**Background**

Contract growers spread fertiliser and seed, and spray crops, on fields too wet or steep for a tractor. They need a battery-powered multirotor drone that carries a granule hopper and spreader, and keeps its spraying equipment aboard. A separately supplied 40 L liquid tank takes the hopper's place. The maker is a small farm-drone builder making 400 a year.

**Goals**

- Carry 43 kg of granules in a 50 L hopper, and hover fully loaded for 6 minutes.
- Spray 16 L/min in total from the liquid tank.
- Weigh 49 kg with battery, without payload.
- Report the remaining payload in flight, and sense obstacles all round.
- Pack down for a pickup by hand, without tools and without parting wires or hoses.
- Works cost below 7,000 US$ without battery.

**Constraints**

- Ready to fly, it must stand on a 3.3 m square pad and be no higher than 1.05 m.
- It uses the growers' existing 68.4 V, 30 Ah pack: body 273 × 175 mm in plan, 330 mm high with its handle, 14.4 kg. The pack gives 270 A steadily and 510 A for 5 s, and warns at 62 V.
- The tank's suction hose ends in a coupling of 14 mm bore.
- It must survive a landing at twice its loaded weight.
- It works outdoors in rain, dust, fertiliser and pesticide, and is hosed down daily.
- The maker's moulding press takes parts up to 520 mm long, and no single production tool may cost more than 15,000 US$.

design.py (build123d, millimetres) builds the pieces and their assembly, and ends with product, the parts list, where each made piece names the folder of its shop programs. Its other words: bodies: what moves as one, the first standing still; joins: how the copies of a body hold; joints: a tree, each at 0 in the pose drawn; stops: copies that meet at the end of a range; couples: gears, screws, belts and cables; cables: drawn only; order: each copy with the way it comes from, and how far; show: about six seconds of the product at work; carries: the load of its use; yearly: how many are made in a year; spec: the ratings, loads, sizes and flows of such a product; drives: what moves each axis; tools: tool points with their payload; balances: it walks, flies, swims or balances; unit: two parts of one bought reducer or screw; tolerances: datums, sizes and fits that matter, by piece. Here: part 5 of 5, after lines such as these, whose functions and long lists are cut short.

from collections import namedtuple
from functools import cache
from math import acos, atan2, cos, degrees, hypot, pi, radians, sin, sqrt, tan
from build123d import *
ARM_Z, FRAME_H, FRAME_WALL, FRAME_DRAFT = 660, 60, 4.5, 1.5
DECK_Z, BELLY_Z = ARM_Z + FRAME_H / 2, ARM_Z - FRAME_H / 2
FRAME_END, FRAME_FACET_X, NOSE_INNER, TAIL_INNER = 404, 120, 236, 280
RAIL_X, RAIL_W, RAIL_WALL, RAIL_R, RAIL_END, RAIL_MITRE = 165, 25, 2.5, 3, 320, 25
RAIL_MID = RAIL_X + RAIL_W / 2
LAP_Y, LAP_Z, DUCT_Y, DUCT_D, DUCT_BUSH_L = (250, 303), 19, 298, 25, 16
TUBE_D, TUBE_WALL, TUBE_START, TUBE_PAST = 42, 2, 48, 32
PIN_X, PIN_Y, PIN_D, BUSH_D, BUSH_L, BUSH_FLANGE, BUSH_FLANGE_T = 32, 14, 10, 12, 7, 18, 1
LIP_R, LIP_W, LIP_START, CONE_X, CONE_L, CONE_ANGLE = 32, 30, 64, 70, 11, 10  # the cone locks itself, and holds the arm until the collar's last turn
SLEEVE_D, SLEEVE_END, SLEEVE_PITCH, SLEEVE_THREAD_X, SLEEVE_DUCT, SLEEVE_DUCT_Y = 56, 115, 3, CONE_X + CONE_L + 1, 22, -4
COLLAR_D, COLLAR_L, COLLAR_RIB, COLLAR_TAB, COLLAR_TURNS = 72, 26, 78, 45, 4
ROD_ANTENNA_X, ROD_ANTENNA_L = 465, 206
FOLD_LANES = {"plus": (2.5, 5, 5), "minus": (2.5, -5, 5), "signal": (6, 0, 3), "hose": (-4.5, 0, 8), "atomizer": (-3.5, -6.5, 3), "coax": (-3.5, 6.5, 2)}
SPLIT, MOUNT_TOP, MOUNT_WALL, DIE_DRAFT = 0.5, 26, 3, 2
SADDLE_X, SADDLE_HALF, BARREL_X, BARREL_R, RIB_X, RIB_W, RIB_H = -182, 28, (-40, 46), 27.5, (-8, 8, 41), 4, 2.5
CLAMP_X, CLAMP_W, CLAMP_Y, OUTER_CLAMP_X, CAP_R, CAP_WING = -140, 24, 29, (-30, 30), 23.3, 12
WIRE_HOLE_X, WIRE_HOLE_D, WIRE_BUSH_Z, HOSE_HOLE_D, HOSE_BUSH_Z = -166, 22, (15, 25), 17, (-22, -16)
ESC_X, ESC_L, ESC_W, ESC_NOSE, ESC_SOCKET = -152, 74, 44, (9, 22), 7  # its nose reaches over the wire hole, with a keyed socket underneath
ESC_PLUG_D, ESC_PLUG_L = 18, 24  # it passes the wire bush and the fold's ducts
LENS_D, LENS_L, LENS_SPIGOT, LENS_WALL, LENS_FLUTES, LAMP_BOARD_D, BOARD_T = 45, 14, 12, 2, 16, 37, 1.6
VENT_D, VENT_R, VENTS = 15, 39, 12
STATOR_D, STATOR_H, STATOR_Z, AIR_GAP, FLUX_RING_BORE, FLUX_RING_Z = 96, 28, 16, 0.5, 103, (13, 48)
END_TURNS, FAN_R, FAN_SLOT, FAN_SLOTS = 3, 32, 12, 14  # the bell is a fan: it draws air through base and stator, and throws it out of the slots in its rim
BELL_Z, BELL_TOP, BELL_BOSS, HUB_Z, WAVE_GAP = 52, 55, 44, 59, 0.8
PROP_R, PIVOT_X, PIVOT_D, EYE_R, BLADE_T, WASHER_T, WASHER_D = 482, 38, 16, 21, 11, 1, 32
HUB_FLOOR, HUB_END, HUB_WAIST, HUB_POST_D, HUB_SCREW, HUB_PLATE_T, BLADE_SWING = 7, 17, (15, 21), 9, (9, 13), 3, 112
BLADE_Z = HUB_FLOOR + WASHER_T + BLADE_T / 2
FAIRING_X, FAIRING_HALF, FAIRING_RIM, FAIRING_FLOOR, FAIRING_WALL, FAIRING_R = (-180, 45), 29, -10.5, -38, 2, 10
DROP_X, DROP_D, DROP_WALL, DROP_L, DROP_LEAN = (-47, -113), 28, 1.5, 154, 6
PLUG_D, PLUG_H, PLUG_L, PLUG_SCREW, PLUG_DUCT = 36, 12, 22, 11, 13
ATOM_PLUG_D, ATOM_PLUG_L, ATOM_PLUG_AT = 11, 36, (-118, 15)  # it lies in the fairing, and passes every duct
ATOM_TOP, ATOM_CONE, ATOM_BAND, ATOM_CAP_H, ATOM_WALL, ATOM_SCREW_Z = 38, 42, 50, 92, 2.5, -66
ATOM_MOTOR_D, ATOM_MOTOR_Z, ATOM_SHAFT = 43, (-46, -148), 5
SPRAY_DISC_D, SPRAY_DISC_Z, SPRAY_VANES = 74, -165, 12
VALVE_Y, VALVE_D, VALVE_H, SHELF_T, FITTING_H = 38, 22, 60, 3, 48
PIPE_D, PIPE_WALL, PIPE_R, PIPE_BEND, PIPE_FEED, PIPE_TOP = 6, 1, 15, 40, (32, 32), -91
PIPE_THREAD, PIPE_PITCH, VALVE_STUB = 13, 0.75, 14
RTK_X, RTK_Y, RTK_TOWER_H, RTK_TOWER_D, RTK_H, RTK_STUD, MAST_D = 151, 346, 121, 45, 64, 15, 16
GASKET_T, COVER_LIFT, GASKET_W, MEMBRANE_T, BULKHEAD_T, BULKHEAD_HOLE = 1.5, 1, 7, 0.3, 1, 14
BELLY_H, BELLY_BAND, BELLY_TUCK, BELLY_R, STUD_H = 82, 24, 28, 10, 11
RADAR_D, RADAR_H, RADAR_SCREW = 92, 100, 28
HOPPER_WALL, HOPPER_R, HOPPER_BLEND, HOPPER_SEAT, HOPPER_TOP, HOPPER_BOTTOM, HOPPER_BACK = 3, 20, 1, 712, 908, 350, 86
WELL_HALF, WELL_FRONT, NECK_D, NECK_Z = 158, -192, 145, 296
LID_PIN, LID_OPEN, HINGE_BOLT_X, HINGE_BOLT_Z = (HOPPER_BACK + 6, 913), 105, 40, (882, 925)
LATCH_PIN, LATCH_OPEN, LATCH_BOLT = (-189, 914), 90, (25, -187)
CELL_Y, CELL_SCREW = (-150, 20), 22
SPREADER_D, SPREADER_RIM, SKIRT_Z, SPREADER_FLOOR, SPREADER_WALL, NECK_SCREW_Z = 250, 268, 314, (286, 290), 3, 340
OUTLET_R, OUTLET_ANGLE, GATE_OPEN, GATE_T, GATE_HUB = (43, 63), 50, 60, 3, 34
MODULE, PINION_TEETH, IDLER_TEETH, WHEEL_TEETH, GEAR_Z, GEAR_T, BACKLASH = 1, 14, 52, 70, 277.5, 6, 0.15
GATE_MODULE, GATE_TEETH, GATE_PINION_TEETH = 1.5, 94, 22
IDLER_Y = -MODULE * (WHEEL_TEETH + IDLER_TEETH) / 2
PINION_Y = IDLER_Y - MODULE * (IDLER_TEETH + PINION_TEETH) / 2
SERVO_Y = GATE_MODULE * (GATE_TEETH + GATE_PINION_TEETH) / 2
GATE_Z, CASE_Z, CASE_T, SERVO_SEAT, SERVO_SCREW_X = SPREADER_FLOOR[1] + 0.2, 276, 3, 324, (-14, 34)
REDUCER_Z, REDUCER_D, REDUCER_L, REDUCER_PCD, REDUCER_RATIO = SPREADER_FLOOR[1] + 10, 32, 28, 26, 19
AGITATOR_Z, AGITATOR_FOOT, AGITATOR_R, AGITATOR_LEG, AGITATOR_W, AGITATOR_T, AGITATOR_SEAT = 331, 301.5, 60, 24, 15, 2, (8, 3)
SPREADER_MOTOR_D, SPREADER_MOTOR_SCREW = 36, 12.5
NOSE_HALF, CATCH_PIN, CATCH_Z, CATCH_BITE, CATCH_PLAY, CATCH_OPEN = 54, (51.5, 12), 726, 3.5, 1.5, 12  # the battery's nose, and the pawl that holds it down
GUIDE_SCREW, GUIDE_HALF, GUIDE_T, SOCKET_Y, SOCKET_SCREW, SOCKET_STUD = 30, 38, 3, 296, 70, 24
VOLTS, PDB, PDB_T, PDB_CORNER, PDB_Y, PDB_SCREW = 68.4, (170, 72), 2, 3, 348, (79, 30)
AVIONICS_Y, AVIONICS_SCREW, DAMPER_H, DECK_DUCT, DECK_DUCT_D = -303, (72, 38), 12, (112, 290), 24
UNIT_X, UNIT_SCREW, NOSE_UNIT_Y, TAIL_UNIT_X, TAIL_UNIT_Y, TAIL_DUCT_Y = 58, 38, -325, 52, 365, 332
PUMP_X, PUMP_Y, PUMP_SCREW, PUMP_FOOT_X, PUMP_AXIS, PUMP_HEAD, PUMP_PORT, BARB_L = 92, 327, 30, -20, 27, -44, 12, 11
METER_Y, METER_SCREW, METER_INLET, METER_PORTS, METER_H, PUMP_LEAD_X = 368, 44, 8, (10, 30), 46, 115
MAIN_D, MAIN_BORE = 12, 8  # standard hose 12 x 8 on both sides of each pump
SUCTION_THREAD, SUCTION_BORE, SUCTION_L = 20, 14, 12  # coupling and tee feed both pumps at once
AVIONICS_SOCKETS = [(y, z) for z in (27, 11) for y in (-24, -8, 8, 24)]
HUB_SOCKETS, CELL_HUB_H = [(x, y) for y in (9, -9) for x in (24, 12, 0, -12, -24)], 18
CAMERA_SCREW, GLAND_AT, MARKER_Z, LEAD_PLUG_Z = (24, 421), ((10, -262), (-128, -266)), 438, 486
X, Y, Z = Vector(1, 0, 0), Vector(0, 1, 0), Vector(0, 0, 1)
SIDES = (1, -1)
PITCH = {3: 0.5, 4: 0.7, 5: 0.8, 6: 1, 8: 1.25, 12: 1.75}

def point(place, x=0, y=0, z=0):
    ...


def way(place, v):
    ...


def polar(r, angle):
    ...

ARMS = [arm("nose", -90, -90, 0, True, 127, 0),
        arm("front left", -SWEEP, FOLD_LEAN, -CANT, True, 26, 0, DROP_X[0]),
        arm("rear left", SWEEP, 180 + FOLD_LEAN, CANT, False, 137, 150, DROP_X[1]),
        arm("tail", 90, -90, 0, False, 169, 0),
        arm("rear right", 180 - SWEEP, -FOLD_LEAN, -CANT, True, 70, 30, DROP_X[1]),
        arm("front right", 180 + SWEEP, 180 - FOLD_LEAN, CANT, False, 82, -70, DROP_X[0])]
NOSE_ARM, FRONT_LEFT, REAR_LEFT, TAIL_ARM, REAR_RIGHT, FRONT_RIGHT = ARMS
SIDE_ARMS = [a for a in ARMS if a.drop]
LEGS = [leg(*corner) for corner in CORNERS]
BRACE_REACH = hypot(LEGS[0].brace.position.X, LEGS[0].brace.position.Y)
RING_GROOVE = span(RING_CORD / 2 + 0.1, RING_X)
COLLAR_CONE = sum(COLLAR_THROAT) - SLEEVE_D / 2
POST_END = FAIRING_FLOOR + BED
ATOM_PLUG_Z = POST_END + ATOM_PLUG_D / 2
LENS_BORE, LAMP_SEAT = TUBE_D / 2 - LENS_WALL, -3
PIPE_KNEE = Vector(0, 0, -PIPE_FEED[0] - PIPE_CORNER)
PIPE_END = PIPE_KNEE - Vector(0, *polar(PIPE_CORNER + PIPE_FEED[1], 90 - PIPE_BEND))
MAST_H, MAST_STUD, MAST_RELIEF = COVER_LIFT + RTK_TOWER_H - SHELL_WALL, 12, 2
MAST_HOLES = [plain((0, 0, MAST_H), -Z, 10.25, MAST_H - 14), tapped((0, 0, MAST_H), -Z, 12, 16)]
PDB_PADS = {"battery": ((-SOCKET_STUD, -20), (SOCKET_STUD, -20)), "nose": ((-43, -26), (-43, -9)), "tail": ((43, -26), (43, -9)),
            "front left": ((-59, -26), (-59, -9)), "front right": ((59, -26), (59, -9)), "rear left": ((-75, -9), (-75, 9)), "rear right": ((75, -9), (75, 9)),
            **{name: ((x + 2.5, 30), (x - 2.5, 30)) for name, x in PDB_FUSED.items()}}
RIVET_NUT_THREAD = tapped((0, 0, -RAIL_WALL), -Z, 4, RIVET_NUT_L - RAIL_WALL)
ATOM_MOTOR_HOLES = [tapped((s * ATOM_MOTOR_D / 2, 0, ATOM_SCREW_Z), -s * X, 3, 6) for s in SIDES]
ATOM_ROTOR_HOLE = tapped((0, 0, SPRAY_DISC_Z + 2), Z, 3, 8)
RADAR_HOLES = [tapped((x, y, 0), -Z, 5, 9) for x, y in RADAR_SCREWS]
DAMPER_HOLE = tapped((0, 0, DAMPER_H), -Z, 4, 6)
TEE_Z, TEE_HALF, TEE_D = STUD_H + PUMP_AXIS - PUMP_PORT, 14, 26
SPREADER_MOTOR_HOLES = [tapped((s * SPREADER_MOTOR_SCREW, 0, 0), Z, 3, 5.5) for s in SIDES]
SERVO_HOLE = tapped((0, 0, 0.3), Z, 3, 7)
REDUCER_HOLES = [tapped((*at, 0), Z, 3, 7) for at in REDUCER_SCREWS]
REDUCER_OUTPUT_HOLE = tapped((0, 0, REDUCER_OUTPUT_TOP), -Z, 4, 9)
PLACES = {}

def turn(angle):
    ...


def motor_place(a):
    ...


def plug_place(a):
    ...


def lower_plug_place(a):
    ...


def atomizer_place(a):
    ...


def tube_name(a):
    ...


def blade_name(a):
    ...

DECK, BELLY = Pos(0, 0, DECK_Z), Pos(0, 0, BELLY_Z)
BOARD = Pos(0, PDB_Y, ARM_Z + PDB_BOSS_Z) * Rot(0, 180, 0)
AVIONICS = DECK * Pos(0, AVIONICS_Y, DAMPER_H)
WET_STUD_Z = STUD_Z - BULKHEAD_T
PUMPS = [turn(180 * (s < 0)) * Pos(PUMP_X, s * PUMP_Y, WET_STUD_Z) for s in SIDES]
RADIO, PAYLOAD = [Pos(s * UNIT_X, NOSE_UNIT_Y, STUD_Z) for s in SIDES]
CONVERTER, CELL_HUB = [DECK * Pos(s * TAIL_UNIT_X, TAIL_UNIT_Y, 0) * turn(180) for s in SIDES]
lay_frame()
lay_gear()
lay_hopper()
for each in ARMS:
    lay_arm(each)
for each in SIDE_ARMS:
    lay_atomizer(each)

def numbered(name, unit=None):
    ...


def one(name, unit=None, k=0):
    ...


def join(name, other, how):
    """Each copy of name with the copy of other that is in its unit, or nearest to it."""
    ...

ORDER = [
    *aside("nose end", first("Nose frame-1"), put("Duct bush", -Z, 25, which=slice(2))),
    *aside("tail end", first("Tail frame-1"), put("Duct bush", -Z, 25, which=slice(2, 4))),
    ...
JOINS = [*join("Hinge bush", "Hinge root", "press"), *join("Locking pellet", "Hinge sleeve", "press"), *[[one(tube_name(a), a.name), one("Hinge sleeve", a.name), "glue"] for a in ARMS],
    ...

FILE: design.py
         *[[one("Rod antenna", a.name), one(tube_name(a), a.name), "glue"] for a in (FRONT_LEFT, FRONT_RIGHT)],
         *[[label, f"{copy.unit.capitalize()} rail-1", how] for name, how in (("Rail nut", "crimp"), ("Rail spacer", "glue"), ("Rail cap", "press"), ("Rail foam", "press")) for label, copy in numbered(name)],
         *join("Neck nut", "Hopper", "crimp"), *join("Foot nut", "Hopper", "crimp"), *join("Gate wiper", "Hopper", "press"), *join("Lid label", "Hopper lid", "weld"),
         *[[label, f"{copy.unit.capitalize()} frame-1", "press"] for label, copy in numbered("Shear bush")], *join("Bulkhead grommet", "Bulkhead", "press"),
         *join("Bulkhead drain", "Bulkhead", "press"), *join("Socket boot", "Tail frame", "press"),
         *[[one(name, a.name), one(tube_name(a), a.name), "press"] for name, arms in (("Wire bush", ARMS), ("Hose bush", SIDE_ARMS)) for a in arms],
         ["Nose gasket-1", "Nose frame-1", "glue"], ["Tail gasket-1", "Tail frame-1", "glue"], *join("Vent membrane", "Nose cover", "glue"), *join("Grille", "Vent membrane", "glue"),
         ["Visor-1", "Nose cover-1", "glue"], ["Visor-2", "Tail cover-1", "glue"],
         *join("Brace clamp", "Skid", "clamp"), *join("Arm strap", "Skid", "clamp"), *join("Brace", "Brace end", "glue"), *join("Brace", "Brace hub", "glue"), *join("Brace sleeve", "Brace", "glue"),
         *join("Hopper foot", "Weighing cell", "rests"), *[["Battery-1", label, "rests"] for label, _ in numbered("Battery guide")],
         ["Spreader bearing outer ring-1", "Spreader housing-1", "press"], ["Spreader bearing outer ring-2", "Gear cover-1", "press"],
         *join("Spreader bearing inner ring", "Spreader shaft", "glue"), *join("Spreader wheel", "Spreader shaft", "press"),
         *join("Idler bearing inner ring", "Idler pin", "press"), *join("Idler bearing outer ring", "Spreader idler", "press"),
         *join("Idler pin", "Spreader housing", "press")]


def hinge(name, on, moves, place, axis=Z, **more):
    return {"name": name, "type": "hinge", "on": on, "moves": moves, "at": list(place.position), "axis": list(way(place, axis)), **more}


STOW_SPLAY = dict(zip(DROP_X, (30, 8)))


def stowed(a):
    """The collar run off its cone, the rotor turned and its blades folded, so that both lie back along the arm, on the side away from the frame."""
    lie = 180 + (STOW_SPLAY[a.drop] * (1 if way(a.hinge, Y).dot(way(a.head, Y)) > 0 else -1) if a.drop else 0)
    return {f"{a.name} collar": 360 * COLLAR_TURNS, f"{a.name} rotor": (lie - 90 - a.blades + 180) % 360 - 180, f"{a.name} blade 1": 90, f"{a.name} blade 2": -90}


def before_fold(a):
    rear = {FRONT_LEFT.name: REAR_LEFT, FRONT_RIGHT.name: REAR_RIGHT}.get(a.name)
    return stowed(a) | ({**stowed(rear), f"{rear.name} fold": rear.fold} if rear else {})


def arm_joints(a):
    """The collar holds an arm open. Folded, a side arm is held by its clip, and an end arm by its weight and its strap"""
    u, hub = a.name, motor_place(a) * turn(a.blades) * Pos(0, 0, HUB_Z + BLADE_Z)
    joints = [hinge(f"{u} fold", "frame", f"{u} arm", a.hinge * Pos(PIN_X, PIN_Y, 0), range=[0, a.fold], after=before_fold(a),
                    holds_by=[one("Lock collar", u), one("Hinge root", u)]),
              {**hinge(f"{u} collar", f"{u} arm", f"{u} collar", a.hinge * Pos(CONE_X, 0, 0), X, range=[0, 360 * COLLAR_TURNS]), "type": "screw", "pitch": SLEEVE_PITCH},
              hinge(f"{u} rotor", f"{u} arm", f"{u} rotor", motor_place(a)),
              *[hinge(f"{u} blade {k + 1}", f"{u} rotor", f"{u} blade {k + 1}", hub * turn(180 * k) * Pos(PIVOT_X, 0, 0), range=[-BLADE_SWING, BLADE_SWING],
                      holds_by=[one("Blade washer", u, 2 * k + 1), one(blade_name(a), u, k)]) for k in (0, 1)]]
    return joints + ([hinge(f"{u} atomizer", f"{u} arm", f"{u} atomizer", atomizer_place(a) * Pos(0, 0, SPRAY_DISC_Z))] if a.drop else [])


def arm_stops(a):
    u = a.name
    return [{"joint": f"{u} fold", "at": 0, "between": [one("Hinge sleeve", u), one("Hinge root", u)]},
            {"joint": f"{u} fold", "at": a.fold, "between": [one(tube_name(a), u), one("Arm clip", u)] if a.drop else [one("Hinge sleeve", u), one("Hinge root", u)]},
            {"joint": f"{u} collar", "at": 0, "between": [one("Lock collar", u), one("Hinge root", u)]}]


def threads(holes):
    return [{"male": False, "d": h.tap, "pitch": PITCH[h.tap], "from": list(h.at), "to": list(h.at + h.along * h.tap_depth)} for h in holes]


def thread(male, d, pitch, start, end):
    return {"male": male, "d": d, "pitch": pitch, "from": list(start), "to": list(end)}


Sweep = namedtuple("Sweep", "at ahead")


def cable(d, finish, *runs):
    """runs: (body, corners) from end to end. Each corner is bent to four diameters' radius, or as widely as its straights allow; a Sweep is passed as it says."""
    bodies, corners = zip(*[(body, p if isinstance(p, Sweep) else Sweep(Vector(p), None)) for body, some in runs for p in some])
    legs = [b.at - a.at for a, b in zip(corners, corners[1:])]
    wants = [0, *[0 if p.ahead else max(4 * d * tan(radians(u.get_angle(v)) / 2), d) for p, u, v in zip(corners[1:], legs, legs[1:])], 0]
    room = [min(1, 0.97 * each.length / (a + b or 1)) for each, a, b in zip(legs, wants, wants[1:])]
    through = [(bodies[0], corners[0].at, legs[0])]
    for k, (at, ahead) in enumerate(corners[1:-1], 1):
        reach = wants[k] * min(room[k - 1], room[k])
        through += [(bodies[k], at, ahead)] if ahead else [(bodies[k], at - legs[k - 1].normalized() * reach, legs[k - 1]), (bodies[k], at + legs[k].normalized() * reach, legs[k])]
    through.append((bodies[-1], corners[-1].at, legs[-1]))
    return {"d": d, "finish": finish, "through": [[body, [round(v, 2) for v in p], [round(v, 4) for v in ahead.normalized()]] for body, p, ahead in through]}


def on(place, *spots):
    return [point(place, *p) for p in spots]


RED, DARK, HOSE = "#b3241c rubber", "black rubber", "#e9e6dc plastic"
COIL_X, COIL_R, COIL_PITCH = 114, 14, 88
RAIL_LANES = {"hose": (5.5, 0), "plus": (4.2, -6.5), "minus": (-1, -6.5), "nose plus": (4.2, 6.5), "nose minus": (-1, 6.5), "payload": (4.2, 6.5), "bus": (-1, 6.5),
              "supply": (-0.5, 0), "atomizer": (-4, -1.8), "rear": (-4, 1.8), "tail": (-7.5, -1.8), "cell": (-5.5, 5.5)}
RAIL_RUN = 215


def through_fold(a, lane, *before):
    """From the frame through the fork into the tube, where a coil pays out the 50 mm that the fold draws."""
    (y, z, _), coil = FOLD_LANES[lane], []
    for k in range(9 if a.drop else 6):
        angle = degrees(atan2(z, y)) + 60 + 120 * k
        coil.append(Sweep(point(a.hinge, COIL_X + COIL_PITCH * k / 3, *polar(COIL_R, angle)), way(a.hinge, (COIL_PITCH, *polar(2 * pi * COIL_R, angle + 90)))))
    straight = lambda *at: Sweep(point(a.hinge, *at), way(a.hinge, X))
    ends = [straight(COIL_X + 3.4 * COIL_PITCH, y, z)] * bool(a.drop)
    return ("frame", [*before, *on(a.hinge, (-52, y, z), (6, y, z))]), (f"{a.name} arm", [point(a.hinge, 40, y + SLEEVE_DUCT_Y, z), straight(62, y + SLEEVE_DUCT_Y, z), *coil, *ends])


def along_rail(s, lane):
    """From the tail to the nose; it swings wide round the edge of each duct."""
    u, z = RAIL_LANES[lane]
    half = [(RAIL_X - 42, DUCT_Y + u), (RAIL_MID + u / 2 + 2, DUCT_Y + u), (RAIL_MID + u, RAIL_RUN)]
    return [(s * x, e * y, ARM_Z + z) for e in SIDES for x, y in half[::e]]


def from_board(name, *poles, drop=24):
    x, y = [sum(PDB_PADS[name][pole][k] for pole in poles) / len(poles) for k in (0, 1)]
    return on(BOARD, (x, y, PDB_T), (x, y, PDB_T + drop))


def from_avionics(s, k, z):
    """Out of socket k on side s, and down through the deck to the height z."""
    y, high = AVIONICS_SOCKETS[k]
    u, v = polar(6.5, 360 * k / len(AVIONICS_SOCKETS))
    x, lane = s * (DECK_DUCT[0] + u), v - DECK_DUCT[1]
    return [*on(AVIONICS, (s * (AVIONICS_SCREW[0] - 1), y, high), (s * (AVIONICS_SCREW[0] + 12), y, high)), (x, lane, DECK_Z + DAMPER_H + high), (x, lane, z)]


def from_converter(k, z):
    x, y = DECK_DUCT[0], TAIL_DUCT_Y - 1 + 3 * k
    return [*on(CONVERTER, (18 * k, 25, 10), (18 * k, 42, 10)), (x, y, DECK_Z + 15), (x, y, z)]


def from_hub(k, z):
    """Out of socket k, and down through the deck to the height z."""
    (x, y), (u, v), top = HUB_SOCKETS[k], polar(6, 360 * k / len(HUB_SOCKETS)), CELL_HUB_H + 20
    return [*on(CELL_HUB, (x, y, CELL_HUB_H + 4), (x, y, top)), (u - DECK_DUCT[0], v + TAIL_DUCT_Y, DECK_Z + top), (u - DECK_DUCT[0], v + TAIL_DUCT_Y, z)]


def through_bulkhead(x, y, down=True):
    return Sweep(Vector(x, y, BELLY_Z), -Z if down else Z)


def into_belly_unit(unit, k, rise=45):
    return on(unit, (18 * k, 58, 14 + rise), (18 * k, 58, 14), (18 * k, 40, 14))


def arm_cables(a):
    u, limb, front = a.name, f"{a.name} arm", a.hinge.position.Y < 0
    s, cables, plug_z = a.aft if a.drop else 1, [], MOUNT_TOP + ESC_NOSE[0] + ESC_SOCKET - ESC_PLUG_L
    at_plug = lambda x, y, z: [(WIRE_HOLE_X + x, y, z), (WIRE_HOLE_X + x, y, plug_z)]
    for pole, (lane, finish, side) in enumerate((("plus", RED, 1), ("minus", DARK, -1))):
        rail = along_rail(s, lane if a.drop else f"nose {lane}")
        cables.append(cable(5, finish, *through_fold(a, lane, *from_board(u, pole), *rail * front), (limb, on(a.head, (-215, 8 * side, -4), *at_plug(-1, 5.3 * side, -4)))))
    socket = (1 if a.drop else 2) if front else (3 if a.drop else 4)
    source = from_avionics(s, socket, ARM_Z - 6) if front else [*from_avionics(s, socket, ARM_Z), *along_rail(s, "rear" if a.drop else "tail")[-2::-1]]
    cables.append(cable(3, DARK, *through_fold(a, "signal", *source), (limb, on(a.head, (-215, 0, 6), *at_plug(-5, 0, 6)))))
    cables += [cable(3.5, DARK, (limb, on(motor_place(a), (ESC_X + ESC_L, y, 3), (-VENT_R, y, 3), (-VENT_R, y, STATOR_Z - END_TURNS + 1)))) for y in (-3.6, 0, 3.6)]
    cables.append(cable(2.5, DARK, (limb, on(a.head, *at_plug(5, -2.5, 0)[::-1], (BARREL_X[1] + LAMP_SEAT - BOARD_T, -2, 0)))))
    if not a.drop:
        return cables
    head, (x, y), duct = atomizer_place(a), ATOM_PLUG_AT, POST_END + 2.5
    to_plug = lambda v: on(a.head, (WIRE_HOLE_X + 4.6, v, duct), (CLAMP_X + 6, v, duct), (x - 8, y + v, ATOM_PLUG_Z), (x, y + v, ATOM_PLUG_Z))
    cables.append(cable(2.5, DARK, (limb, [*on(a.head, (WIRE_HOLE_X + 4.6, 1.7, plug_z)), *to_plug(1.7)])))
    cables.append(cable(3, DARK, *through_fold(a, "atomizer", *from_board(f"{u} atomizer", 0, 1), *along_rail(s, "atomizer") * front),
                        (limb, [*on(a.head, (-215, -5, -9), (WIRE_HOLE_X + 4.6, -1.7, -4)), *to_plug(-1.7)])))
    end = x + ATOM_PLUG_L
    loop = [(end + 15, y), (end + 15, -y), (a.drop + 22, -y)] if a.drop < end else [(end + 10, y)]
    cables.append(cable(3.5, DARK, (limb, [*on(a.head, (end, y, ATOM_PLUG_Z), *[(*at, ATOM_PLUG_Z) for at in loop], (a.drop, 0, ATOM_PLUG_Z + 2)),
                                           point(plug_place(a), z=-PLUG_H - 4), point(lower_plug_place(a), z=-2), point(head, z=ATOM_MOTOR_Z[0])])))
    cables.append(cable(2, DARK, (limb, on(head, (*polar(ATOM_MOTOR_D / 2, 45), -102), (24, 27, -102), (22, VALVE_Y, -74), (VALVE_D / 2, VALVE_Y, -74)))))
    port, fitting = (s * METER_PORTS[0 if front else 1], METER_Y), SHELF_T - ATOM_CAP_H + VALVE_H + FITTING_H
    start = [(*port, WET_STUD_Z + METER_H + BARB_L - 4), through_bulkhead(*port, down=False), (*port, BELLY_Z + 26), *along_rail(s, "hose") * front]
    end = [*on(a.head, (-222, 0, 0), (WIRE_HOLE_X - 1, 0, 0), (WIRE_HOLE_X - 1, 0, FAIRING_FLOOR - 36)), *on(head, (0, VALVE_Y, fitting + 42), (0, VALVE_Y, fitting - 12))]
    cables.append(cable(8, HOSE, *through_fold(a, "hose", *start), (limb, end)))
    if front:
        foot = ROD_ANTENNA_X - a.length
        cables.append(cable(2, DARK, *through_fold(a, "coax", *into_belly_unit(RADIO, s)[::-1]), (limb, on(a.head, (foot, 0, -6), (foot, 0, 3 - TUBE_D / 2)))))
    return cables


def frame_cables():
    low, lead, under = BELLY_Z - BELLY_H, LEGS[3].clamp, BELLY_Z + 14
    runs = [(9, finish, [(s * SOCKET_STUD, SOCKET_Y, DECK_Z - 6), (s * SOCKET_STUD, SOCKET_Y, ARM_Z - 16), *from_board("battery", pole, drop=29)[::-1]]) for pole, (s, finish) in enumerate(((1, RED), (-1, DARK)))]
    runs += [(4, DARK, [*from_board("converter", 0, 1), *from_converter(1, ARM_Z - 11)[::-1]]),
             (3, DARK, [*from_converter(-1, ARM_Z), *along_rail(1, "supply")[:-1], *from_avionics(1, 7, ARM_Z)[::-1]]),
             (4, DARK, [*from_board("payload", 0, 1), *along_rail(-1, "payload"), *into_belly_unit(PAYLOAD, -1, 60)]),
             (4, DARK, [*from_hub(2, ARM_Z + 6.5), *along_rail(-1, "bus")[:-1], *from_avionics(-1, 7, ARM_Z + 6.5)[::-1]]),
             (3, DARK, [*from_avionics(1, 6, BELLY_Z + 5), *into_belly_unit(RADIO, 0)]), (3, DARK, [*from_avionics(-1, 6, BELLY_Z + 5), *into_belly_unit(PAYLOAD, 0)]),
             (2.5, DARK, [*from_avionics(1, 5, under), (0, -FRAME_END - 4, under), (0, -FRAME_END - 4, BELLY_Z)]),
             (2.5, DARK, [*from_avionics(-1, 4, ARM_Z), *along_rail(-1, "tail")[-2::-1], (0, PDB_Y, under), (0, FRAME_END + 4, under), (0, FRAME_END + 4, BELLY_Z)]),
             (2.5, DARK, [*from_hub(3, ARM_Z + 2), (-SOCKET_STUD - 4.5, SOCKET_Y, ARM_Z + 2), (-SOCKET_STUD - 4.5, SOCKET_Y, DECK_Z - 6)]),
             (2.5, DARK, [*from_hub(4, under), through_bulkhead(-PUMP_LEAD_X, PUMP_Y + 2.4), (-PUMP_LEAD_X, PUMP_Y + 2.4, BELLY_Z - 12), (-2 * METER_SCREW, METER_Y, WET_STUD_Z + METER_H - 8),
                          (6 - METER_SCREW, METER_Y, WET_STUD_Z + METER_H - 8)]),
             (6, DARK, [*on(PAYLOAD, (18, 40, 14), (18, 60, 14)), (-30, GLAND_AT[0][1], low + 70), (*GLAND_AT[0], low + 70), (*GLAND_AT[0], LEAD_PLUG_Z + 20)]),
             (6, DARK, [(*GLAND_AT[0], LEAD_PLUG_Z + 18), (*GLAND_AT[0], MARKER_Z - 40), (0, PINION_Y - 80, SPREADER_FLOOR[1] + 44), (0, PINION_Y - SPREADER_MOTOR_D / 2, SPREADER_FLOOR[1] + 44)]),
             (3, DARK, [(SPREADER_MOTOR_D / 2, PINION_Y, SPREADER_FLOOR[1] + 44), *[(*polar(NECK_D / 2 + 16, angle), SPREADER_FLOOR[1] + 42) for angle in (-60, -30, 0, 30)],
                        (52, SERVO_Y, SERVO_SEAT + 7), (30, SERVO_Y, SERVO_SEAT + 7)]),
             (6, DARK, [*from_avionics(-1, 2, BELLY_Z - 10), (*GLAND_AT[1], low + 35), (*GLAND_AT[1], low - 50), *on(lead, (19, 0, 215), (19, 0, 75)),
                        *[p - Z * 16 for p in on(LEGS[3].brace, (-16, 0, 85), (0, 0, BRACE_REACH - 100), (0, 0, BRACE_REACH - RADAR_D / 2 - 1.5))]])]
    for s, name, pump in zip(SIDES, ("left pump", "right pump"), PUMPS):
        duct, top, inlet, outlet = s * PUMP_LEAD_X, WET_STUD_Z + PUMP_AXIS + 20, *[point(pump, PUMP_HEAD - BARB_L + 4, 0, PUMP_AXIS - k * PUMP_PORT) for k in SIDES]
        runs += [(2, DARK, [(s * RTK_X, -RTK_Y, DECK_Z + COVER_LIFT + RTK_TOWER_H - RTK_STUD), (s * RTK_X, -RTK_Y, DECK_Z + 24), (s * RTK_X, 22 - RTK_Y, DECK_Z + 24), *from_avionics(s, 0, 0)[1::-1]]),
                 (4, DARK, [*from_board(name, 0, 1), (duct - s * 1.8, PUMP_Y, ARM_Z - 11), through_bulkhead(duct - s * 1.8, PUMP_Y), (duct - s * 1.8, PUMP_Y, top)]),
                 (2.5, DARK, [*from_hub(5 + (s < 0), under), *[(duct + 1.8, PUMP_Y - 1, under)] * (s > 0), through_bulkhead(duct + s * 1.8, PUMP_Y - 1), (duct + s * 1.8, PUMP_Y - 1, top)]),
                 (MAIN_D, HOSE, [(s * (TEE_HALF + BARB_L - 4), PUMP_Y, inlet.Z), inlet]),
                 (MAIN_D, HOSE, [outlet, (s * (METER_INLET + MAIN_D / 2 + BARB_L - 4), PUMP_Y, outlet.Z)])]
        runs += [(2.5, DARK, [(s * RAIL_MID, y, DECK_Z), (s * RAIL_MID, y, ARM_Z + 5.5), (s * (RAIL_MID - 5.5), y + 50, ARM_Z + 5.5), *along_rail(s, "cell")[2::-1],
                              *[(UNIT_X, SOCKET_Y + 20, ARM_Z - 4)] * (s > 0), *from_hub(7 + k if s > 0 else k, ARM_Z - 4)[::-1]]) for k, y in enumerate(CELL_Y)]
    return [cable(d, finish, ("frame", corners)) for d, finish, corners in runs]


# Supply rails
#   68.4 V: battery, 270 A and 510 A for 5 s; socket; 25 mm2 leads; distribution board. Its switch cuts the drives on the ground; in flight its protection only warns.
#     Loaded hover at 101 kg (airframe and battery 56, leads 2, granules 43) asks 165 N and 2.13 kW of each rotor. With 83 % in motor and controller and 0.2 kW for the rest that is 15.6 kW:
#     228 A, and 252 A at the pack's warning of 62 V. The flight controller holds the sum to 510 A, for 5 s: that gives 1.7 times the weight in thrust, and 1.6 times at 62 V.
#     Six pairs of 6 mm2 to the speed controllers, each pair twisted: 38 A in loaded hover, 85 A at full thrust. Both leads of the nose motor run in the left rail, and close no loop round the compass.
#     They start in ring lugs on the board's screw terminals, each under a rubber boot, and end in the controller's plug.
#     Fused on the board: four atomizers 5 A each (3.1 A at 62 V), two pumps 3 A each, payload driver 5 A, converter 3 A.
#     The harness stays in the airframe. Controllers and atomizers are unplugged at the head, and an arm is drawn off over both plugs. Slit seals and grommets go on after the plugs have passed.
#   12 V, 10 A: converter to the flight controller, and from its fused ports through each bus cable with CAN.
# Drives and sensors
#   Rotor motors: three phase leads from their speed controller, sensorless. It feeds its lamp with 12 V, and on side arms passes CAN on to the atomizer, whose driver makes the valve's 12 V.
#   All six speed controllers, both cameras, radio, payload driver, radar, weighing hub and both positioning antennas: each from a socket of its own on the flight controller.
#   Load cells, pumps, flow meter and the battery's data pins: each from a socket of its own on the weighing hub.
#   Spreader motor and gate servo: from the payload driver, through a plug that is parted when the hopper comes out. Rod antennas: from the radio.
# Liquid
#   The liquid tank takes the hopper's place, and its suction hose plugs into the coupling; with the hopper fitted, the coupling is shut and the pumps rest.
#   The pumps prime themselves over the 0.3 m from the tank's floor. Tee, pump, flow meter, hose, check valve, solenoid valve and feed pipe lead to each disc; every hose joint in the tail lies under the bulkhead.
#   Mains of 12 x 8 run from the tee through each pump to its channel of the flow meter, and branches of 8 x 5 from there to the atomizers.
# Lugs, boots, the small plugs at board, lamps and units, and ear clamps on hoses, are left out
CABLES = [*frame_cables(), *[each for a in ARMS for each in arm_cables(a)]]


BLACK, TEAL, ANODISED, POWDER = "#1c1c1e plastic", "#129fb4 plastic", "#202022 anodised", "#202022 paint"


def made(folder, material, finish, **more):
    return {"folder": folder, "material": material, "finish": finish, **more}


def bought(name, finish, material, grams, **more):
    return {"bought": name, "finish": finish, "material": material, "grams": grams, **more}


MOTOR = "outer-rotor brushless motor 96 x 28, air-cooled, sensorless, 68 V, 2.5 kW and 5 kW at the peak, wound stator and magnet ring"
ATOMIZER_MOTOR = "sealed brushless motor 68 V 160 W 12000 rpm with driver, Hall sensors, CAN and a 12 V valve output"
PUMP = "self-priming diaphragm pump with brushless motor 68 V 90 W, 8 L/min, 3 bar, driver and Hall sensors"
SPREADER_MOTOR = "brushless motor 36 mm 68 V 130 W 5500 rpm with driver and Hall sensors"
SERVO = "waterproof servo 12 V 1.5 N m 270 degrees with potentiometer and 25T spline"
REDUCER = "sealed planetary reducer 32 mm, 19 to 1, 6 N m, hollow input and output with two flats"
SOCKET = "blade socket 300 A and 600 A for 10 s, with floating contacts, CAN and presence pins, and a sprung latch with a switch in the presence loop"

PIECES = {
    "Nose frame": made("nose_frame", "aluminium A356", "#333336 paint"),
    "Tail frame": made("tail_frame", "aluminium A356", "#333336 paint"),
    "Left rail": made("left_rail", "aluminium 6061-T6", "#333336 paint"),
    "Right rail": made("right_rail", "aluminium 6061-T6", "#333336 paint"),
    "Rail screw": {"bought": "ISO7380 M6x16 with thread lock", "finish": "stainless steel"},
    "Shear bush": bought("slotted spring bush 8 x 6.4 x 6", "stainless steel", "stainless spring steel 301", 0.8),
    "Rail cap": bought("blanking plug for an 11 mm hole", "black rubber", "rubber EPDM", 0.4),
    "Rail foam": bought("closed-cell foam pad 20 x 55 x 4", "black rubber", "foam", 0.5),
    "Rail nut": bought("blind rivet nut M4, knurled, small countersunk head", "stainless steel", "stainless steel 304", 1.2, threads=threads([RIVET_NUT_THREAD])),
    "Rail spacer": made("rail_spacer", "aluminium 6061-T6", "aluminium"),
    "Duct bush": bought("rubber cable sleeve 25 x 22.6 x 16", "black rubber", "rubber EPDM", 2),
    "Divider": made("divider", "aluminium 5052-H32", ANODISED),
    "Divider screw": {"bought": "ISO7380 M4x12 with nylon patch", "finish": "stainless steel"},
    "Battery guide": made("battery_guide", "PA6-GF30", BLACK),
    "Guide screw": {"bought": "ISO7380 M4x12 with nylon patch", "finish": "stainless steel"},
    "Weighing cell": bought("load cell 30 kg with a cross-drilled head and overload stop", ANODISED, "aluminium", 35),
    "Cell screw": {"bought": "ISO7380 M4x12 with nylon patch", "finish": "stainless steel"},
    "Clip holder": made("clip_holder", "PA6-GF30", BLACK),
    "Holder screw": {"bought": "ISO7380 M4x20 with nylon patch", "finish": "stainless steel"},
    "Arm clip": made("arm_clip", "TPU", "black rubber"),
    "Clip screw": {"bought": "ISO7380 M4x16", "finish": "stainless steel"},
    "Clip nut": {"bought": "ISO10511 M4"},
    "End root seal": bought("slit multiple sealing insert with two lips, 24 x 13, holes 3 and 2 x 5", "black rubber", "rubber EPDM", 6),
    "Rear root seal": bought("slit multiple sealing insert with two lips, 24 x 13, holes 2 x 3, 2 x 5 and 8", "black rubber", "rubber EPDM", 5),
    "Front root seal": bought("slit multiple sealing insert with two lips, 24 x 13, holes 2, 2 x 3, 2 x 5 and 8", "black rubber", "rubber EPDM", 5),
    "Hinge root": made("hinge_root", "aluminium 6061-T6", "#38383b anodised"),
    "Root screw": {"bought": "ISO4762 M6x20 with thread lock", "finish": "stainless steel"},
    "Hinge bush": bought("flanged plain bush 10 x 12 x 7, PTFE on bronze", "bronze", "phosphor bronze", 3),
    "Hinge pin": made("hinge_pin", "stainless steel 420", "stainless steel"),
    "Pin washer": bought("washer ISO 7093 M5", "stainless steel", "stainless steel 304", 1.4),
    "Pin screw": {"bought": "ISO7380 M5x8 with thread lock", "finish": "stainless steel"},
    "Hinge sleeve": made("hinge_sleeve", "aluminium 6061-T6", ANODISED, threads=[thread(True, SLEEVE_D, SLEEVE_PITCH, (SLEEVE_THREAD_X, 0, 0), (RING_GROOVE[0], 0, 0))]),
    "Lock collar": made("lock_collar", "aluminium 6061-T6", "#1493a3 anodised", threads=[thread(False, SLEEVE_D, SLEEVE_PITCH, (0, 0, COLLAR_CONE), (0, 0, COLLAR_L))]),
    "Collar ring": {"bought": "ORING 50x4", "material": "rubber EPDM", "finish": "black rubber"},
    "Tube screw": {"bought": "ISO7380 M5x8 with thread lock", "finish": "stainless steel"},
    "Locking pellet": bought("nylon thread-locking pellet 5 x 5", "white plastic", "PA6", 0.1),
    "Short tube": bought("carbon fibre tube 42 x 38 x 504, drilled", "#29292c paint", "carbon fibre", 190),
    "Front left tube": bought("carbon fibre tube 42 x 38 x 786, drilled", "#29292c paint", "carbon fibre", 300),
    "Rear left tube": bought("carbon fibre tube 42 x 38 x 786, drilled", "#29292c paint", "carbon fibre", 300),
    "Rear right tube": bought("carbon fibre tube 42 x 38 x 786, drilled", "#29292c paint", "carbon fibre", 300),
    "Front right tube": bought("carbon fibre tube 42 x 38 x 786, drilled", "#29292c paint", "carbon fibre", 300),
    "Wire bush": bought("rubber cable sleeve 22 x 19.6 x 10", "black rubber", "rubber EPDM", 1),
    "Hose bush": bought("rubber cable sleeve 17 x 15 x 6", "black rubber", "rubber EPDM", 0.4),
    "Motor mount": made("motor_mount", "aluminium A380", POWDER),
    "Outer clamp": made("outer_clamp", "aluminium A380", POWDER),
    "Inner clamp": made("inner_clamp", "aluminium A380", POWDER),
    "Clamp screw": {"bought": "ISO4762 M4x25 with thread lock", "finish": "stainless steel"},
    "Lamp lens": made("lamp_lens", "PC", "#ececec plastic"),
    "Lamp board": made("lamp_board", "FR4", "white plastic"),
    "Speed controller": bought("potted field-oriented speed controller 18S 120 A, two CAN ports, 12 V lamp output, with one keyed socket", "black plastic", "aluminium", 135),
    "Controller plug": bought("sealed keyed plug 18 mm with latch: two poles of 60 A and 120 A for 10 s, six signal pins", BLACK, "PA6", 14),
    "Controller cover": made("controller_cover", "aluminium A380", POWDER),
    "Controller screw": {"bought": "ISO4762 M3x12 with nylon patch", "finish": "stainless steel"},
    "Motor base": made("motor_base", "aluminium 6061-T6", ANODISED),
    "Motor screw": {"bought": "ISO4762 M5x12 with thread lock", "finish": "stainless steel"},
    "Motor stator": bought(MOTOR, "copper", "electrical steel", 730),
    "Magnet ring": bought(MOTOR, ANODISED, "steel", 345),
    "Motor bearing outer ring": {"bought": "BEARING 6002"},
    "Motor bearing inner ring": {"bought": "BEARING 6002"},
    "Motor bell": made("motor_bell", "aluminium 6061-T6", "#4a4a4e anodised"),
    "Motor shaft": made("motor_shaft", "stainless steel 303", "stainless steel"),
    "Wave washer": bought("wave washer 15 x 20 x 0.25, free height 1.6", "stainless steel", "stainless spring steel 301", 0.5),
    "Retaining washer": bought("washer ISO 7093 M6", "stainless steel", "stainless steel 304", 3),
    "Retaining screw": {"bought": "ISO7380 M6x12 with thread lock", "finish": "stainless steel"},
    "Propeller hub": made("propeller_hub", "aluminium 6061-T6", ANODISED),
    "Hub plate": made("hub_plate", "aluminium 6061-T6", "#38383b anodised"),
    "Hub screw": {"bought": "ISO7380 M4x30 with thread lock", "finish": "stainless steel"},
    "Clockwise blade": made("cw_blade", "PBT-GF30", "#77787c plastic"),
    "Anticlockwise blade": made("ccw_blade", "PBT-GF30", "#77787c plastic"),
    "Blade bush": made("blade_bush", "stainless steel 303", "stainless steel"),
    "Blade tang": made("blade_tang", "aluminium 6061-T6", "aluminium"),
    "Blade washer": bought("PTFE washer 16 x 32 x 1", "white plastic", "PTFE", 1),

    "Blade spring": bought("wave washer 16 x 30 x 0.5, free height 1.6, 400 N", "stainless steel", "stainless spring steel 301", 2),
    "Blade bolt": {"bought": "ISO7380 M8x20 with thread lock", "finish": "stainless steel"},
    "Nozzle fairing": made("nozzle_fairing", "PA6-GF30", "#303033 plastic"),
    "Fairing screw": {"bought": "ISO7380 M4x12 with nylon patch", "finish": "stainless steel"},
    "Drop plug": made("drop_plug", "aluminium 6061-T6", ANODISED),
    "Plug screw": {"bought": "ISO7380 M4x10 with nylon patch", "finish": "stainless steel"},
    "Drop tube": bought("carbon fibre tube 28 x 25 x 154", "#1a1a1c paint", "carbon fibre", 28),
    "Atomizer cap": made("atomizer_cap", "PA6-GF30", BLACK),
    "Atomizer motor": bought(ATOMIZER_MOTOR, ANODISED, "aluminium", 170, threads=threads(ATOM_MOTOR_HOLES)),
    "Atomizer rotor": bought(ATOMIZER_MOTOR, "stainless steel", "stainless steel", 50, threads=threads([ATOM_ROTOR_HOLE])),
    "Atomizer plug": bought("sealed keyed in-line plug and socket 11 mm, four pins, 6 A", BLACK, "PA6", 8),
    "Atomizer screw": {"bought": "ISO7380 M3x8 with nylon patch", "finish": "stainless steel"},
    "Nozzle valve": bought("solenoid valve 12 V 3 W, normally shut, bore 4", BLACK, "PP", 45, threads=[thread(True, 12, 1.5, (0, 0, 0), (0, 0, -VALVE_STUB)), thread(False, PIPE_D, PIPE_PITCH, (0, 0, -VALVE_STUB), (0, 0, PIPE_THREAD - VALVE_STUB)), thread(False, 10, 1, (0, 0, VALVE_H), (0, 0, VALVE_H - 8))]),
    "Valve nut": {"bought": "ISO4035 M12x1.5"},
    "Hose fitting": bought("push-in hose fitting 8 mm with check valve", "white plastic", "acetal", 12, threads=[thread(True, 10, 1, (0, 0, 0), (0, 0, -7))]),
    "Feed pipe": made("feed_pipe", "stainless steel 316", "stainless steel", threads=[thread(True, PIPE_D, PIPE_PITCH, (0, 0, 0), (0, 0, -PIPE_THREAD))]),
    "Spray disc": made("spray_disc", "PA6-GF30", BLACK),
    "Disc cover": made("disc_cover", "PA6-GF30", BLACK),
    "Spray disc screw": {"bought": "ISO7380 M3x8 with nylon patch", "finish": "stainless steel"},
    "Rod antenna": bought("dipole antenna 2.4 GHz with saddle foot", BLACK, "PC", 22),
    "Deck grommet": bought("open grommet for a 24 mm hole, bore 20", "black rubber", "rubber EPDM", 2),
    "Nose gasket": made("nose_gasket", "foam", "black rubber"),
    "Tail gasket": made("tail_gasket", "foam", "black rubber"),
    "Cover sill": made("cover_sill", "aluminium 6063-T6", ANODISED),
    "Sill screw": {"bought": "ISO7380 M4x10 with nylon patch", "finish": "stainless steel"},
    "Nose cover": made("nose_cover", "ASA", TEAL),
    "Nose cover screw": {"bought": "ISO7380 M4x8 with nylon patch", "finish": "stainless steel"},
    "Tail cover": made("tail_cover", "ASA", TEAL),
    "Tail cover screw": {"bought": "ISO7380 M4x12 with nylon patch", "finish": "stainless steel"},
    "Visor": made("visor", "ASA", BLACK),
    "Grille": made("grille", "ASA", BLACK),
    "Vent membrane": bought("waterproof vent membrane 50 x 72 on polyester backing, with an adhesive rim on both sides", "black plastic", "PET", 1),
    "Antenna mast": made("antenna_mast", "aluminium 6061-T6", "aluminium", threads=[thread(True, 8, PITCH[8], (0, 0, -MAST_RELIEF), (0, 0, -MAST_STUD)), *threads(MAST_HOLES[1:])]),
    "Mast grommet": bought("rubber cable sleeve 7 x 4.4 x 4", "black rubber", "rubber EPDM", 0.2),
    "Antenna jack": bought("antenna jack M12 with coaxial pigtail and MMCX plug, with nylon patch", "brass", "brass", 18, threads=[thread(True, 12, PITCH[12], (0, 0, RTK_STUD - 1), (0, 0, -RTK_STUD))]),
    "Cover nut": {"bought": "ISO4035 M12"},
    "Positioning antenna": bought("helical RTK antenna with M12 socket", "#2a2c30 plastic", "PC", 40, threads=[thread(False, 12, PITCH[12], (0, 0, 6.5), (0, 0, RTK_STUD))]),
    "Nose belly": made("nose_belly", "PA6-GF30", BLACK),
    "Bulkhead": made("bulkhead", "aluminium 5052-H32", ANODISED),
    "Bulkhead grommet": bought("slit grommet for a 14 mm hole, bore 8", "black rubber", "rubber EPDM", 0.8),
    "Bulkhead drain": bought("duckbill drain valve for a 6 mm hole", "black rubber", "rubber EPDM", 0.2),
    "Tail belly": made("tail_belly", "PA6-GF30", BLACK),
    "Belly screw": {"bought": "ISO7380 M4x10 with nylon patch", "finish": "stainless steel"},
    "Camera": bought("sealed video camera 12 V 2 W", BLACK, "PC", 45),
    "Camera screw": {"bought": "ISO7380 M4x10 with nylon patch", "finish": "stainless steel"},
    "Battery": bought("smart lithium polymer battery 18S 68.4 V 30 Ah 2052 Wh, 270 A and 510 A for 5 s, with switch, protection and thermistor", "#77777a plastic", "PC", 14400),
    "Battery socket": bought(SOCKET, BLACK, "PBT", 150),
    "Battery latch": bought(SOCKET, BLACK, "aluminium", 10),
    "Socket screw": {"bought": "ISO4762 M4x16 with nylon patch", "finish": "stainless steel"},
    "Socket boot": bought("rubber sleeve 16 x 12 x 12", "black rubber", "rubber EPDM", 1.3),
    "Distribution board": made("distribution_board", "FR4", "green plastic"),
    "Board screw": {"bought": "ISO7380 M4x10 with nylon patch", "finish": "stainless steel"},
    "Avionics module": bought("flight controller 12 V 15 W with inertial unit, barometer, compass and RTK receiver", ANODISED, "aluminium", 420),
    "Damper": bought("rubber mount 14 x 12 M4", "black rubber", "rubber NR", 5, threads=[thread(True, 4, PITCH[4], (0, 0, 0), (0, 0, -8)), *threads([DAMPER_HOLE])]),
    "Avionics screw": {"bought": "ISO7380 M4x8 with nylon patch", "finish": "stainless steel"},
    "Converter": bought("isolated DC converter 72 V to 12 V 120 W", "aluminium", "aluminium", 130),
    "Weighing hub": bought("payload hub 12 V 1 W: amplifier for four load cells, and five fused CAN ports", BLACK, "PC", 60),
    "Deck unit screw": {"bought": "ISO7380 M4x10 with nylon patch", "finish": "stainless steel"},
    "Radio": bought("data and video radio 2.4 GHz 12 V 8 W", ANODISED, "aluminium", 120),
    "Payload driver": bought("payload driver 68 V 3 A for spreader motor and gate servo, CAN", ANODISED, "aluminium", 170),
    "Belly unit screw": {"bought": "TAPPING 3.5x13", "finish": "stainless steel"},
    "Pump": bought(PUMP, BLACK, "PP", 330),
    "Pump rotor": bought(PUMP, "steel", "steel", 70),
    "Flow meter": bought("two-channel flow meter 12 V, an 8 mm elbow inlet and two outlets a channel", BLACK, "PP", 90),
    "Suction coupling": bought("flush coupling socket for the liquid tank, self-closing, bore 14", BLACK, "acetal", 25, threads=[thread(True, SUCTION_THREAD, 1.5, (0, 0, 0), (0, 0, SUCTION_L))]),
    "Suction tee": bought("hose tee 8 mm with M20 port", BLACK, "acetal", 17, threads=[thread(False, SUCTION_THREAD, 1.5, (0, 0, 0), (0, 0, SUCTION_L))]),
    "Cable gland": {"bought": "GLAND M12", "finish": BLACK},
    "Gland nut": {"bought": "ISO4035 M12x1.5"},
    "Cable marker": bought("cable marker sleeve 6 x 42", "#e6d52e plastic", "PVC", 2),
    "Payload plug": bought("sealed in-line plug and socket, six pins, 5 A", BLACK, "PA6", 18),
    "Skid": made("skid", "aluminium 6061-T6", "#27272a paint"),
    "Left-hand leg socket": made("left_hand_socket", "aluminium 6061-T6", "#333336 paint"),
    "Right-hand leg socket": made("right_hand_socket", "aluminium 6061-T6", "#333336 paint"),
    "Saddle bolt": {"bought": "ISO7380 M5x40", "finish": "stainless steel"},
    "Saddle nut": {"bought": "ISO7040 M5"},
    "Leg bolt": {"bought": "ISO7380 M5x45", "finish": "stainless steel"},
    "Leg nut": {"bought": "ISO7040 M5"},
    "Brace clamp": made("brace_clamp", "aluminium 6061-T6", ANODISED),
    "Arm strap": bought("polyester webbing strap 25 x 600 with a sewn eye and a side-release buckle", "black plastic", "PET", 30),
    "Brace bolt": {"bought": "ISO4762 M5x25", "finish": "stainless steel"},
    "Brace nut": {"bought": "ISO7040 M5"},
    "Brace end": made("brace_end", "aluminium 6061-T6", ANODISED),
    "Brace": made("brace", "aluminium 6061-T6", ANODISED),
    "Brace sleeve": made("brace_sleeve", "aluminium 6061-T6", ANODISED),
    "Brace hub": made("brace_hub", "aluminium 6061-T6", ANODISED),
    "Radar": bought("rotating radar 360 x 120 degrees 12 V 12 W", "#17191b plastic", "PC", 380, threads=threads(RADAR_HOLES)),
    "Radar screw": {"bought": "ISO4762 M5x20 with nylon patch", "finish": "stainless steel"},
    "Hopper": made("hopper", "HDPE", "#e6e6e2 plastic"),
    "Hopper foot": made("hopper_foot", "aluminium 6061-T6", ANODISED),
    "Foot nut": bought("blind rivet nut M4, knurled, small countersunk head", "stainless steel", "stainless steel 304", 1.2, threads=threads([RIVET_NUT_THREAD])),
    "Foot screw": {"bought": "ISO7380 M4x12 with nylon patch", "finish": "stainless steel"},
    "Hopper lock screw": {"bought": "ISO7380 M5x16 with nylon patch", "finish": "stainless steel"},
    "Gate wiper": made("gate_wiper", "TPU", "black rubber"),
    "Hopper lid": made("hopper_lid", "PP", "#7b7774 plastic"),
    "Lid label": bought("PP film label 60 x 80 for welding on with heat, printed: switch the battery off before filling", "#e6d52e plastic", "PP", 1.3),
    "Lid hinge base": bought("torque hinge 104 mm 1.5 N m with stop", "#7b7774 plastic", "PA6", 22),
    "Lid hinge leaf": bought("torque hinge 104 mm 1.5 N m with stop", "#7b7774 plastic", "PA6", 12),
    "Latch base": bought("snap-over latch 34 mm", "stainless steel", "stainless steel 304", 18),
    "Latch hook": bought("snap-over latch 34 mm", "stainless steel", "stainless steel 304", 22),
    "Hopper bolt": {"bought": "ISO7380 M4x12", "finish": "stainless steel"},
    "Lid bolt": {"bought": "ISO7380 M4x10", "finish": "stainless steel"},
    "Lid nut": {"bought": "ISO10511 M4"},
    "Spreader housing": made("spreader_housing", "PA6-GF30", BLACK),
    "Neck screw": {"bought": "ISO7380 M4x12 with nylon patch", "finish": "stainless steel"},
    "Neck nut": bought("blind rivet nut M4, knurled, flat head", "stainless steel", "stainless steel 304", 1.4, threads=threads([RIVET_NUT_THREAD])),
    "Gear cover": made("gear_cover", "PA6-GF30", BLACK),
    "Gear cover screw": {"bought": "TAPPING 3.5x13", "finish": "stainless steel"},
    "Spreader bearing outer ring": {"bought": "BEARING 688"},
    "Spreader bearing inner ring": {"bought": "BEARING 688"},
    "Stirrer reducer": bought(REDUCER, "stainless steel", "stainless steel", 80, threads=threads(REDUCER_HOLES)),
    "Reducer input": bought(REDUCER, "steel", "steel", 12),
    "Reducer output": bought(REDUCER, "stainless steel", "stainless steel", 26, threads=threads([REDUCER_OUTPUT_HOLE])),
    "Reducer screw": {"bought": "ISO7380 M3x20 with nylon patch", "finish": "stainless steel"},
    "Spreader shaft": made("spreader_shaft", "stainless steel 303", "stainless steel"),
    "Spreader wheel": made("spreader_wheel", "aluminium 6061-T6", "aluminium"),
    "Spreader disc": made("spreader_disc", "PA6-GF30", BLACK),
    "Disc washer": {"bought": "ISO7089 M6", "finish": "stainless steel"},
    "Disc nut": {"bought": "ISO7040 M6"},
    "Agitator": made("agitator", "stainless steel 304", "stainless steel"),
    "Agitator washer": bought("washer ISO 7093 M4", "stainless steel", "stainless steel 304", 0.8),
    "Agitator screw": {"bought": "ISO7380 M4x10 with nylon patch", "finish": "stainless steel"},
    "Idler pin": bought("grooved pin ISO 8745 5 x 16, half its length grooved", "stainless steel", "stainless steel 303", 2.5),
    "Idler bearing inner ring": {"bought": "BEARING 625"},
    "Idler bearing outer ring": {"bought": "BEARING 625"},
    "Spreader idler": made("spreader_idler", "acetal (POM)", "white plastic"),
    "Spreader motor": bought(SPREADER_MOTOR, ANODISED, "aluminium", 110, threads=threads(SPREADER_MOTOR_HOLES)),
    "Spreader rotor": bought(SPREADER_MOTOR, "steel", "steel", 55),
    "Spreader motor screw": {"bought": "ISO7380 M3x8 with nylon patch", "finish": "stainless steel"},
    "Spreader pinion": made("spreader_pinion", "stainless steel 303", "stainless steel"),
    "Pinion screw": {"bought": "ISO4026 M3x3 with thread lock", "finish": "stainless steel"},
    "Hopper gate": made("hopper_gate", "acetal (POM)", "white plastic"),
    "Gate servo": bought(SERVO, BLACK, "PA6", 58),
    "Servo output": bought(SERVO, "steel", "steel", 4, threads=threads([SERVO_HOLE])),
    "Servo screw": {"bought": "TAPPING 2.9x9.5", "finish": "stainless steel"},
    "Gate pinion": made("gate_pinion", "stainless steel 303", "stainless steel"),
    "Gate pinion washer": bought("washer ISO 7093 M3", "stainless steel", "stainless steel 304", 0.3),
    "Gate pinion screw": {"bought": "ISO7380 M3x6 with nylon patch", "finish": "stainless steel"},
}

SPIN = {**{f"{a.name} rotor": -1440 if a.clockwise else 1440 for a in ARMS}, **{f"{a.name} atomizer": -1800 for a in SIDE_ARMS}, "left pump": 1800, "right pump": 1800}

product = {
    "name": "Six-rotor agricultural spraying and spreading drone",
    "yearly": 400,
    "balances": True,
    "pieces": PIECES,
    "bodies": {body: [label for name in PLACES for label, copy in numbered(name) if copy.body == body] for body in dict.fromkeys(copy.body for some in PLACES.values() for copy in some)},
    "joins": JOINS,
    "tolerances": {"together": [[rail, frame] for rail in ("Left rail", "Right rail") for frame in ("Nose frame", "Tail frame")]},
    "joints": [*[joint for a in ARMS for joint in arm_joints(a)],
               *[hinge(f"{u} pump", "frame", f"{u} pump rotor", pump * Pos(0, 0, PUMP_AXIS), X) for u, pump in zip(("left", "right"), PUMPS)],
               hinge("spreader", "frame", "spreader disc", Pos(0, 0, GEAR_Z)), hinge("spreader idler", "frame", "spreader idler", Pos(0, IDLER_Y, GEAR_Z)),
               hinge("spreader rotor", "frame", "spreader rotor", Pos(0, PINION_Y, GEAR_Z)), hinge("gate", "frame", "gate", Pos(0, 0, GATE_Z), range=[0, GATE_OPEN]),
               hinge("gate pinion", "frame", "gate pinion", Pos(0, SERVO_Y, GATE_Z)), hinge("stirrer", "frame", "stirrer", Pos(0, 0, AGITATOR_Z)),
               hinge("battery latch", "frame", "battery latch", DECK * Pos(CATCH_PIN[0], SOCKET_Y, CATCH_PIN[1]), Y, range=[0, CATCH_OPEN], holds_by=["Battery latch-1", "Battery socket-1"]),
               hinge("latch", "frame", "latch", Pos(0, *LATCH_PIN), X, range=[0, LATCH_OPEN], holds_by=["Latch hook-1", "Latch base-1"]),
               hinge("lid", "frame", "lid", Pos(0, *LID_PIN), -X, range=[0, LID_OPEN], after={"latch": LATCH_OPEN}, holds_by=["Lid hinge leaf-1", "Lid hinge base-1"])],
    "stops": [*[stop for a in ARMS for stop in arm_stops(a)], {"joint": "lid", "at": 0, "between": ["Hopper lid-1", "Hopper-1"]}, {"joint": "lid", "at": LID_OPEN, "between": ["Lid hinge leaf-1", "Lid hinge base-1"]}],
    "couples": [{"follows": "spreader idler", "drive": "spreader", "ratio": -WHEEL_TEETH / IDLER_TEETH, "between": ["Spreader idler-1", "Spreader wheel-1"]},
                {"follows": "spreader rotor", "drive": "spreader idler", "ratio": -IDLER_TEETH / PINION_TEETH, "between": ["Spreader pinion-1", "Spreader idler-1"]},
                {"follows": "stirrer", "drive": "spreader", "ratio": 1 / REDUCER_RATIO, "between": ["Reducer output-1", "Reducer input-1"], "unit": True},
                {"follows": "gate pinion", "drive": "gate", "ratio": -GATE_TEETH / GATE_PINION_TEETH, "between": ["Gate pinion-1", "Hopper gate-1"]}],
    "drives": [*[{"joint": f"{a.name} rotor", "by": [one("Motor stator", a.name), one("Magnet ring", a.name)], "rated": 8.5, "peak": 13, "speed": 6 * 3700} for a in ARMS],
               *[{"joint": f"{a.name} atomizer", "by": [one("Atomizer motor", a.name), one("Atomizer rotor", a.name)], "rated": 0.12, "peak": 0.2, "speed": 6 * 12000} for a in SIDE_ARMS],
               *[{"joint": f"{u} pump", "by": [one("Pump", u), one("Pump rotor", u)], "rated": 0.2, "peak": 0.4, "speed": 6 * 3500} for u in ("left", "right")],
               {"joint": "spreader", "by": ["Spreader motor-1", "Spreader rotor-1"], "rated": 0.8, "peak": 1.6, "speed": 6 * 1100},
               {"joint": "gate", "by": ["Gate servo-1", "Servo output-1"], "rated": 2, "peak": 4, "speed": 60}],
    "tools": [{"on": "Hopper-1", "at": [0, -55, HOPPER_SEAT], "payload_kg": 43}],
    "carries": [{"on": ["Hopper-1"], "newtons": 422}],
    "cables": CABLES,
    "order": ORDER,
    "show": [{"move": {"latch": LATCH_OPEN}, "seconds": 0.4}, {"move": {"lid": LID_OPEN}, "seconds": 0.7}, {"move": {"lid": 0}, "seconds": 0.7}, {"move": {"latch": 0}, "seconds": 0.3},
             {"light": True, "seconds": 0.3}, {"move": {**SPIN, "gate": GATE_OPEN, "spreader": 1080}, "seconds": 3.5, "steady": True},
             {"move": {f"{a.name} collar": 360 * COLLAR_TURNS for a in (NOSE_ARM, TAIL_ARM)}, "seconds": 0.5}, {"move": {"nose fold": 60, "tail fold": 60}, "seconds": 1}],
    "spec": {"grams": 49000, "volts": VOLTS, "watts": 15600, "run_hours": 0.1, "use": "outdoor", "rpm": 2825,
             "flows": [{"of": "water", "bar": 2, "bore": 3.5, "in": list(point(head, 0, VALVE_Y, SHELF_T - ATOM_CAP_H + VALVE_H + FITTING_H - 2)), "out": list(point(head, 0, VALVE_Y, PIPE_TOP) + way(head, PIPE_END + (PIPE_KNEE - PIPE_END).normalized()))}
                       for head in map(atomizer_place, SIDE_ARMS)]},
}
